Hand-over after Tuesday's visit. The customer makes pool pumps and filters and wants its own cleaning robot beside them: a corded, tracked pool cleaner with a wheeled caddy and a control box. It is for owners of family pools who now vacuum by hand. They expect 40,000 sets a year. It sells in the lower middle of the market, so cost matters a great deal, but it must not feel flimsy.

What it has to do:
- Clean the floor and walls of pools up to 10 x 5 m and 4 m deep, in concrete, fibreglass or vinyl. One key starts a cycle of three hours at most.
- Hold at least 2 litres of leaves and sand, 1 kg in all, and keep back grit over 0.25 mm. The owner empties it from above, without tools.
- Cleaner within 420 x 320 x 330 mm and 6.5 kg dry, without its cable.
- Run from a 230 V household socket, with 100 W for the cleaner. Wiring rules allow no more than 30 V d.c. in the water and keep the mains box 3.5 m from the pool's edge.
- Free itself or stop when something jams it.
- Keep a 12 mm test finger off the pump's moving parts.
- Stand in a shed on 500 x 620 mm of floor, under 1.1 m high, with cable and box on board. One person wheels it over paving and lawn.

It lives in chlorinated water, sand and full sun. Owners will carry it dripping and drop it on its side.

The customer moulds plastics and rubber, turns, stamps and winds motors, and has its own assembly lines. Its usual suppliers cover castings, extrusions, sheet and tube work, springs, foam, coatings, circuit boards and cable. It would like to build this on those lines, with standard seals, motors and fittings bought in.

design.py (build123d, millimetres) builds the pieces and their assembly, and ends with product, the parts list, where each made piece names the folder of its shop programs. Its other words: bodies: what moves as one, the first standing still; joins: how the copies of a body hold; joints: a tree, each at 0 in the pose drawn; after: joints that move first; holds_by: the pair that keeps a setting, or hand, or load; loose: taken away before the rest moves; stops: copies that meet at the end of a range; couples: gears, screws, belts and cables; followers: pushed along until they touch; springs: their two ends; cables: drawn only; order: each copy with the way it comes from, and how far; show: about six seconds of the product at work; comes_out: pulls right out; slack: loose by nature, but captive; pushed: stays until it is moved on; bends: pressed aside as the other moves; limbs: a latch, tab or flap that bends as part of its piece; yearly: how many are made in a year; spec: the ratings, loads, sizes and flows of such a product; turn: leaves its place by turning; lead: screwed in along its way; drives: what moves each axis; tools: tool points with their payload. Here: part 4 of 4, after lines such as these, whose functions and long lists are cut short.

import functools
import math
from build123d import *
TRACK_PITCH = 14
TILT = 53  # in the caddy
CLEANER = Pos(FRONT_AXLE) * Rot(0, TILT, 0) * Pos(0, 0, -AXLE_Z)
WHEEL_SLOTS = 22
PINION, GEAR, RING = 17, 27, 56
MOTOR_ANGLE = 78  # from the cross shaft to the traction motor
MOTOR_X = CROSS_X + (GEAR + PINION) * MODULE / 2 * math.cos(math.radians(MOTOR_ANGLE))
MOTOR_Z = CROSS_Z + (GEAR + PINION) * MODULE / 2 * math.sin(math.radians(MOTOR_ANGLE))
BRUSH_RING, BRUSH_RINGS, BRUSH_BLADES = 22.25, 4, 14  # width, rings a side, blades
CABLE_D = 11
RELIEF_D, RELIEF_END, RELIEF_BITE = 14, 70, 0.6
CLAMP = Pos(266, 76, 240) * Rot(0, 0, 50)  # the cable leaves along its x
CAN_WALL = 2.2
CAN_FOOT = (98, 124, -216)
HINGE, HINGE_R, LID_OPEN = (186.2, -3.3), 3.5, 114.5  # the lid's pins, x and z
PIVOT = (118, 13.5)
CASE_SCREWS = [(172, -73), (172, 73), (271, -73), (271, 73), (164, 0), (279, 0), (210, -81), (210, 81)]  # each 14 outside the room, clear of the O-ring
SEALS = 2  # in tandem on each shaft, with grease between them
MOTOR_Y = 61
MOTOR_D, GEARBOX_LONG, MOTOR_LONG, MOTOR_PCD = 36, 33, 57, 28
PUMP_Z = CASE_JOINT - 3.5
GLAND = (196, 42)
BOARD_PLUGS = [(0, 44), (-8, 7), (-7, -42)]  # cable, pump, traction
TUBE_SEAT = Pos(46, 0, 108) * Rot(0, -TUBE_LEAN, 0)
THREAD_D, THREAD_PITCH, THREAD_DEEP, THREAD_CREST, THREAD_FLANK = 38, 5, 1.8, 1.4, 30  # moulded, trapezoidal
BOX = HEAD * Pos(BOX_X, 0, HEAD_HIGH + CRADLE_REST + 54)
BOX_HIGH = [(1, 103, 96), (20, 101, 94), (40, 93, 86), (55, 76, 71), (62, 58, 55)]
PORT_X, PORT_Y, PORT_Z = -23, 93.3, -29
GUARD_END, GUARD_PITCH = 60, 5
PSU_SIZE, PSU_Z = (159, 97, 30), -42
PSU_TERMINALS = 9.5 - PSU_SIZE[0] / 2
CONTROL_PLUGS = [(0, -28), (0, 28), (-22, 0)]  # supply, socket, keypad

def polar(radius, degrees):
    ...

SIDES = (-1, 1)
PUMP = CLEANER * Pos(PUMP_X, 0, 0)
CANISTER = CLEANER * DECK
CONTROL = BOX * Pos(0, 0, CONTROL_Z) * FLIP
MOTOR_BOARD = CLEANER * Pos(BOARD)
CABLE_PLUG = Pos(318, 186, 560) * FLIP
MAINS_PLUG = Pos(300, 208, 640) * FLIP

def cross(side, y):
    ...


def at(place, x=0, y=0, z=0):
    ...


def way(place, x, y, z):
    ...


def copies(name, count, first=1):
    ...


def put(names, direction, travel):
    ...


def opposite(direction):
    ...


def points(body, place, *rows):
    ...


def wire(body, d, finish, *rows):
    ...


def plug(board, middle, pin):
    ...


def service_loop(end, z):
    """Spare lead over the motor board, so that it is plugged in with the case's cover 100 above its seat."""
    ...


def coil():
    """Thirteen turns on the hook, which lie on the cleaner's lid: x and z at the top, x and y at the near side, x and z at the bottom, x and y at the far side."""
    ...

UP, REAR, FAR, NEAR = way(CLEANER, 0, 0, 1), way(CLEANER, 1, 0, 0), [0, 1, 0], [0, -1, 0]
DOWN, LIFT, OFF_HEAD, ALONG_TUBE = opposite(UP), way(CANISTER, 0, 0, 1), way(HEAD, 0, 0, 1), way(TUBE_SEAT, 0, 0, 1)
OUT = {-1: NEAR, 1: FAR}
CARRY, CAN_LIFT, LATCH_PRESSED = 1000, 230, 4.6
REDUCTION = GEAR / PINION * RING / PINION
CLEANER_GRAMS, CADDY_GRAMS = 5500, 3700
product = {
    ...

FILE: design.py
    "couples": [
        {"follows": "cross shaft", "drive": "traction", "ratio": -PINION / GEAR, "between": ["Cross gear-1", "Motor pinion-1"]},
        {"follows": "near rear wheel", "drive": "cross shaft", "ratio": PINION / RING, "between": ["Track wheel-3", "Drive pinion-1"]},
        {"follows": "far rear wheel", "drive": "clutch pinion", "ratio": PINION / RING, "between": ["Track wheel-4", "Clutch pinion-1"]},
        {"follows": "brush", "drive": "near rear wheel", "between": ["Track wheel-1", "Track wheel-3"], "belt": "Track-1"},
        {"follows": "far front wheel", "drive": "far rear wheel", "between": ["Track wheel-2", "Track wheel-4"], "belt": "Track-2"},
    ],
    # One traction motor turns both tracks and the brush: 0.9 N m at 170 rpm become 3.8 N m at 32 rpm, or 78 N at 0.17 m/s.
    # The impeller takes 0.19 N m with its seals, at 2800 rpm and 11 m3/h. Under water the cleaner weighs 2.4 N.
    # The jet of 3.6 N, which leans back, and 1 N of suction give 3.5 N up a wall at a friction of 0.5.
    "drives": [
        {"joint": "traction", "by": ["Traction motor-1", "Traction motor shaft-1"], "rated": 0.9, "peak": 1.8, "speed": 1020, "brake": False},
        {"joint": "impeller", "by": ["Pump motor-1", "Pump motor shaft-1"], "rated": 0.2, "peak": 0.35, "speed": 16800, "brake": False},
    ],
    "tools": [{"on": "Canister-1", "at": at(CANISTER, 111, 0, CAN_FOOT[2] + CAN_WALL), "payload_kg": 1}],
    # Mains, 200 to 240 V, 0.6 A: plug, gland, supply (live, neutral, earth).
    # 30 V, 3.2 A, and 6 A with both motors at their peak; fuses of 7 A: supply, control board, socket, floating cable of 16.5 m, gland, motor board. It is stored unplugged.
    # The supply runs at 65% of its rating, which it bears in the shut box at 60 C.
    # The cable's third core reports to the box: a transistor on the motor board pulls it down from 30 V.
    # 5 V, 20 mA: a regulator on each board, for its microcontroller.
    # Pump motor, 2.4 A and 4.4 A at most: transistor and shunt on the motor board. Traction motor, 1 A and 2 A at most: H-bridge there, pulsed to 24 V.
    # A shunt under the bridge tells the microcontroller of a jam: after 1 s at the limit it reverses, and after three tries it stops and reports.
    # Tilt switch: on the motor board. Keypad: its tail goes to the control board, whose transistor cuts the 30 V and so stops both motors.
    "cables": [
        {"d": CABLE_D, "finish": "#b9bcc0 rubber", "through": [["cable plug", at(CABLE_PLUG), [0, 0, 1]], *coil(), *points("cleaner", CLEANER, (170, 188, 268, 1, 0.15, -0.4), (270, 196, 244, 1, -0.2, -0.1)), *points("cleaner", CLEANER * CLAMP, (RELIEF_END, 0, 0, -1, 0, 0), (-8, 0, 0, -1, 0, 0)), *points("cleaner", CLEANER, (230, 53, 236, -1, -0.25, -0.3), (*GLAND, 190, 0, 0, -1), (*GLAND, 92, 0, 0, -1))]},
        *[wire("cleaner", 2.2, colour, (CLEANER, *GLAND, 92, 0, 0, -1), *service_loop(-22, 82 + x / 2), plug(MOTOR_BOARD, BOARD_PLUGS[0], x)) for colour, x in (("red rubber", -3.96), ("black rubber", 0), ("white rubber", 3.96))],
        *[wire("cleaner", 2, colour, (PUMP, -19, y, PUMP_Z - 4, -1, 0, 0), *service_loop(-58, 93 + x), plug(MOTOR_BOARD, BOARD_PLUGS[1], x)) for colour, y, x in (("red rubber", 7, -1.98), ("black rubber", -7, 1.98))],
        *[wire("cleaner", 1.6, colour, (CLEANER, MOTOR_X + x, MOTOR_Y - GEARBOX_LONG - MOTOR_LONG - 5, MOTOR_Z, 0, -1, 0), (CLEANER, MOTOR_X - 26, -46 - x / 4, 86, -1, 0, 0), plug(MOTOR_BOARD, BOARD_PLUGS[2], -x / 10)) for colour, x in (("red rubber", 12), ("black rubber", -12))],
        {"d": 7, "finish": "black rubber", "through": [["mains plug", at(MAINS_PLUG), [0, 0, 1]], ["caddy", [268, 210, 742], [-1, 0.1, 0.4]], *points("control box", BOX, (PORT_X + 32, 200, PORT_Z - 26, -1, -0.3, 0.8), (PORT_X, PORT_Y + GUARD_END + 1, PORT_Z, 0, -1, 0), (PORT_X, PORT_Y - 12, PORT_Z, 0, -1, 0), (PORT_X - 4, 62, -14, -0.3, -0.6, 0.8), (-40, 44, -2, -0.8, -0.6, 0.1))]},
        *[wire("control box", 2.2, colour, (BOX, -40, 44, -2, -0.8, -0.6, 0.1), (BOX, PSU_TERMINALS, y, PSU_Z + 19.5, 0, 0, -1)) for colour, y in (("brown rubber", 28.5), ("blue rubber", 19), ("green rubber", 9.5))],
        *[wire("control box", 2.2, colour, (BOX, PSU_TERMINALS, y, PSU_Z + 19.5, 0, 0, 1), plug(CONTROL, CONTROL_PLUGS[0], x)) for colour, y, x in (("red rubber", -9.5, -1.98), ("black rubber", -19, 1.98))],
        *[wire("control box", 2.2, colour, (BOX, PORT_X + x, 16 - PORT_Y, PORT_Z, 0, 1, 0), (BOX, x - 16, -56, -8, 0.2, 0.4, 1), plug(CONTROL, CONTROL_PLUGS[1], x)) for colour, x in (("red rubber", -3.96), ("black rubber", 0), ("white rubber", 3.96))],
        wire("control box", 0.3, "grey plastic", (BOX, -35.5, 0, BOX_HIGH[-1][0] - 0.6, 0, 0, -1), (BOX, -33, 0, 36, 0.5, 0, -1), plug(CONTROL, CONTROL_PLUGS[2], 0)),
    ],
    "order": [
        {"group": "gear motor", "steps": [{"put": ["Motor bracket-1"]}, put(["Traction motor-1", "Traction motor shaft-1"], NEAR, 40), put(copies("Gearbox screw, thread lock", 4), FAR, 12)]},
        {"group": "pump motor", "steps": [{"put": ["Pump carrier-1"]}, put(["Pump motor-1", "Pump motor shaft-1"], UP, 12), put(copies("Pump motor screw, thread lock", 2), DOWN, 15)]},
        {"group": "case cover", "steps": [{"put": ["Case cover-1"]}, put("@pump motor", DOWN, 125), put(copies("Carrier screw", 2), DOWN, 18), *[put(name, UP, 28) for name in copies("Shaft seal", SEALS, SEALS + 1)], put("Motor pad-1", DOWN, 12), put("Cable gland seal-1", UP, 110), put("Cable gland-1", UP, 110), put("Cable gland nut-1", DOWN, 12)]},
        {"group": "motor block", "steps": [
            {"put": ["Motor case-1"]}, {"put": ["@gear motor"], "path": [[0, -25, 0], [60 * v for v in UP]]}, put(copies("Bracket screw", 2), UP, 65), *[put(name, FAR, 22) for name in copies("Shaft seal", SEALS)],
            put("Motor board-1", UP, 50), put(copies("Motor board screw", 4), UP, 55), put("Case O-ring-1", UP, 8), put("@case cover", UP, 20), put(copies("Case screw", len(CASE_SCREWS)), UP, 18),
            put("Motor pinion-1", FAR, 12), put("Pinion washer-1", FAR, 5), put("Pinion screw, thread lock-1", FAR, 14), put("Impeller-1", UP, 16), put("Impeller screw, thread lock-1", UP, 16),
            put("Cowling-1", UP, 115), put(copies("Cowling screw", 2), UP, 18)]},
        {"group": "brush", "steps": [{"put": ["Brush core-1"]}, *[put(f"Blade ring-{k + 1 + BRUSH_RINGS * (s > 0)}", OUT[s], 95) for s in SIDES for k in range(BRUSH_RINGS)]]},
        {"group": "top cover", "steps": [{"put": ["Top cover-1"]}, put("Lifting handle-1", UP, 60), put(copies("Lifting handle screw", 2), DOWN, 40)]},
        {"group": "lid", "steps": [{"put": ["Clear lid-1"]}, put("Lid gasket-1", opposite(LIFT), 32), put("Air valve-1", LIFT, 10)]},
        {"group": "canister", "steps": [{"put": ["Canister-1"]}, put("Inlet flap-1", LIFT, 185), put(copies("Inlet flap screw", 3), LIFT, 115), put("Rear filter mesh-1", LIFT, 220), put(copies("Side filter mesh", 2), LIFT, 220), put("@lid", LIFT, 30), put("Lid pin-1", NEAR, 40), put("Lid pin-2", FAR, 40)]},

        {"group": "cleaner", "steps": [
            {"put": ["Chassis-1"]}, put(copies("Weep mesh", 4), UP, 140), *[{"put": [f"Rear axle-{k}"], "path": [[0, -46 * s, 0], [110 * v for v in UP]]} for k, s in zip((1, 2), SIDES)], put(copies("Drain flap", 2), DOWN, 8), put(copies("Drain flap screw", 4), DOWN, 18), put("Backstop pawl-1", FAR, 12), put("Pawl screw-1", FAR, 20), put("@brush", opposite(REAR), 100), put("Brush axle-1", NEAR, 260), put("Brush pin-1", opposite(REAR), 80),
            put("Cross gear-1", UP, 100), put("Cross shaft-1", NEAR, 265), {"put": ["Gear pin-1"], "path": [[20 * v for v in way(cross(1, 0), -1, 0, 0)], [90 * v for v in UP]]},
            *[put([f"Brush bushing-{k}", f"Cross shaft bushing-{k}"], OUT[s], 48) for k, s in zip((1, 2), SIDES)],
            {"put": ["@motor block"], "path": [[3 * v for v in way(CLEANER, polar(1, MOTOR_ANGLE)[0], 0, polar(1, MOTOR_ANGLE)[1])], [110 * v for v in UP]]}, put(copies("Motor block screw", 4), DOWN, 40),
            put("Drive pinion-1", NEAR, 20), put("Clutch washer-1", FAR, 30), put("Clutch spring-1", FAR, 28), put("Clutch dog-1", FAR, 26), put("Clutch pinion-1", FAR, 16), put(copies("E-clip", 2), way(cross(1, 0), -1, 0, 0), 16),
            put("Body shell-1", UP, 170), put(copies("Shell screw", 4), DOWN, 115),
            *[step for k, s in zip((1, 2), SIDES) for step in (
                put(f"Track-{k}", OUT[s], 40), put([f"Track wheel-{k}", f"Track wheel-{k + 2}"], OUT[s], 36), put([f"Wheel bushing-{k + 1}", "Wheel bushing-1" if s > 0 else "Brush drive hub-1"], OUT[s], 34),
                put([f"Wheel retainer-{k}", f"Wheel retainer-{k + 2}"], OUT[s], 12), put([f"Front axle screw, thread lock-{k}", f"Rear axle screw, thread lock-{k}"], OUT[s], 22), put(f"Side plate-{k}", OUT[s], 30), put(copies("Side plate screw", 2, 2 * k - 1), OUT[s], 36))],
            put(copies("Rear float", 2), UP, 120), put("Front float-1", UP, 100), put("Bend relief-1", UP, 20), put("Cable clamp-1", UP, 20), put(copies("Clamp screw", 2), UP, 20), put("@top cover", UP, 160), put(copies("Cover screw", 4), UP, 85), put("@canister", LIFT, CAN_LIFT),
            {"put": ["Canister handle-1"], "turn": {"at": at(CANISTER, PIVOT[0], 0, PIVOT[1]), "axis": FAR, "angle": 90}, "from": LIFT, "travel": 30}, put("Pivot pin-1", NEAR, 40), put("Pivot pin-2", FAR, 40)]},
        {"group": "box top", "steps": [{"put": ["Box top-1"]}, put("Keypad-1", OFF_HEAD, 5), put("Control board-1", opposite(OFF_HEAD), 50), put(copies("Control board screw", 4), opposite(OFF_HEAD), 60)]},
        {"group": "control box", "steps": [
            {"put": ["Box bottom-1"]}, put("Socket seal-1", NEAR, 8), put("Output socket-1", NEAR, 22), {"put": ["Socket nut-1"], "path": [[0, 16, 0], [60 * v for v in OFF_HEAD]]}, put("Mains gland seal-1", FAR, 8), put("Mains gland-1", FAR, 16), {"put": ["Mains gland nut-1"], "path": [[0, -12, 0], [60 * v for v in OFF_HEAD]]},
            put("Power supply-1", OFF_HEAD, 75), put(copies("Supply screw seal", 4), opposite(OFF_HEAD), 6), put(copies("Supply screw", 4), opposite(OFF_HEAD), 12), put("Box band-1", OFF_HEAD, 32), put("@box top", OFF_HEAD, 25), put(copies("Box screw seal", 4), opposite(OFF_HEAD), 85), put(copies("Box screw", 4), opposite(OFF_HEAD), 90)]},
        *[{"group": f"caddy wheel {k}", "steps": [{"put": [f"Caddy wheel-{k}"]}, put(f"Caddy tyre-{k}", OUT[s], 40)]} for k, s in zip((1, 2), SIDES)],
        {"put": ["Tray-1"]}, put("Tube foot-1", opposite(ALONG_TUBE), 130), {**put("Hand nut-1", ALONG_TUBE, 62), "lead": THREAD_PITCH, "at": at(TUBE_SEAT)},
        *[step for k, s in zip((1, 2), SIDES) for step in (put(f"@caddy wheel {k}", OUT[s], 20), put(f"Hub cap-{k}", OUT[s], 84), put(f"Locking clip-{k}", [0, 0, -1], 50))],
        put("Caddy tube-1", ALONG_TUBE, 66), put("Tube pin-1", FAR, 36), put("Handle near half-1", NEAR, 20), put("Handle far half-1", FAR, 45), put([*copies("Handle screw", 2), "Tube screw-1"], FAR, 120),
        put("Head trim-1", opposite(OFF_HEAD), 14), put("Box cradle-1", OFF_HEAD, 16), put(copies("Cradle screw", 2), OFF_HEAD, 55),
        put("@cleaner", way(CLEANER, -1, 0, 0.6), 160), put("@control box", OFF_HEAD, 30), put(["Cable plug-1", "Mains plug-1"], FAR, 40),
    ],
    "show": [
        {"move": {"launch.turn": 90 - TILT}, "seconds": 0.6},
        {"move": {"launch.slide": CARRY}, "seconds": 0.8},
        {"move": {"launch.turn": -TILT}, "seconds": 0.8},
        {"move": {"launch.slide": CARRY - WHEEL_SLOTS * TRACK_PITCH, "traction": -360 * REDUCTION, "impeller": 7200}, "seconds": 2.4, "steady": True},
        {"move": {"canister handle": 90}, "seconds": 0.6},
        {"move": {"canister": CAN_LIFT}, "seconds": 0.8},
        {"move": {"lid latch": LATCH_PRESSED}, "seconds": 0.2},
        {"move": {"lid": LID_OPEN}, "seconds": 0.7},
    ],
    "spec": {"grams": CLEANER_GRAMS + CADDY_GRAMS, "volts": 230, "watts": 100, "depth_m": 4},
}
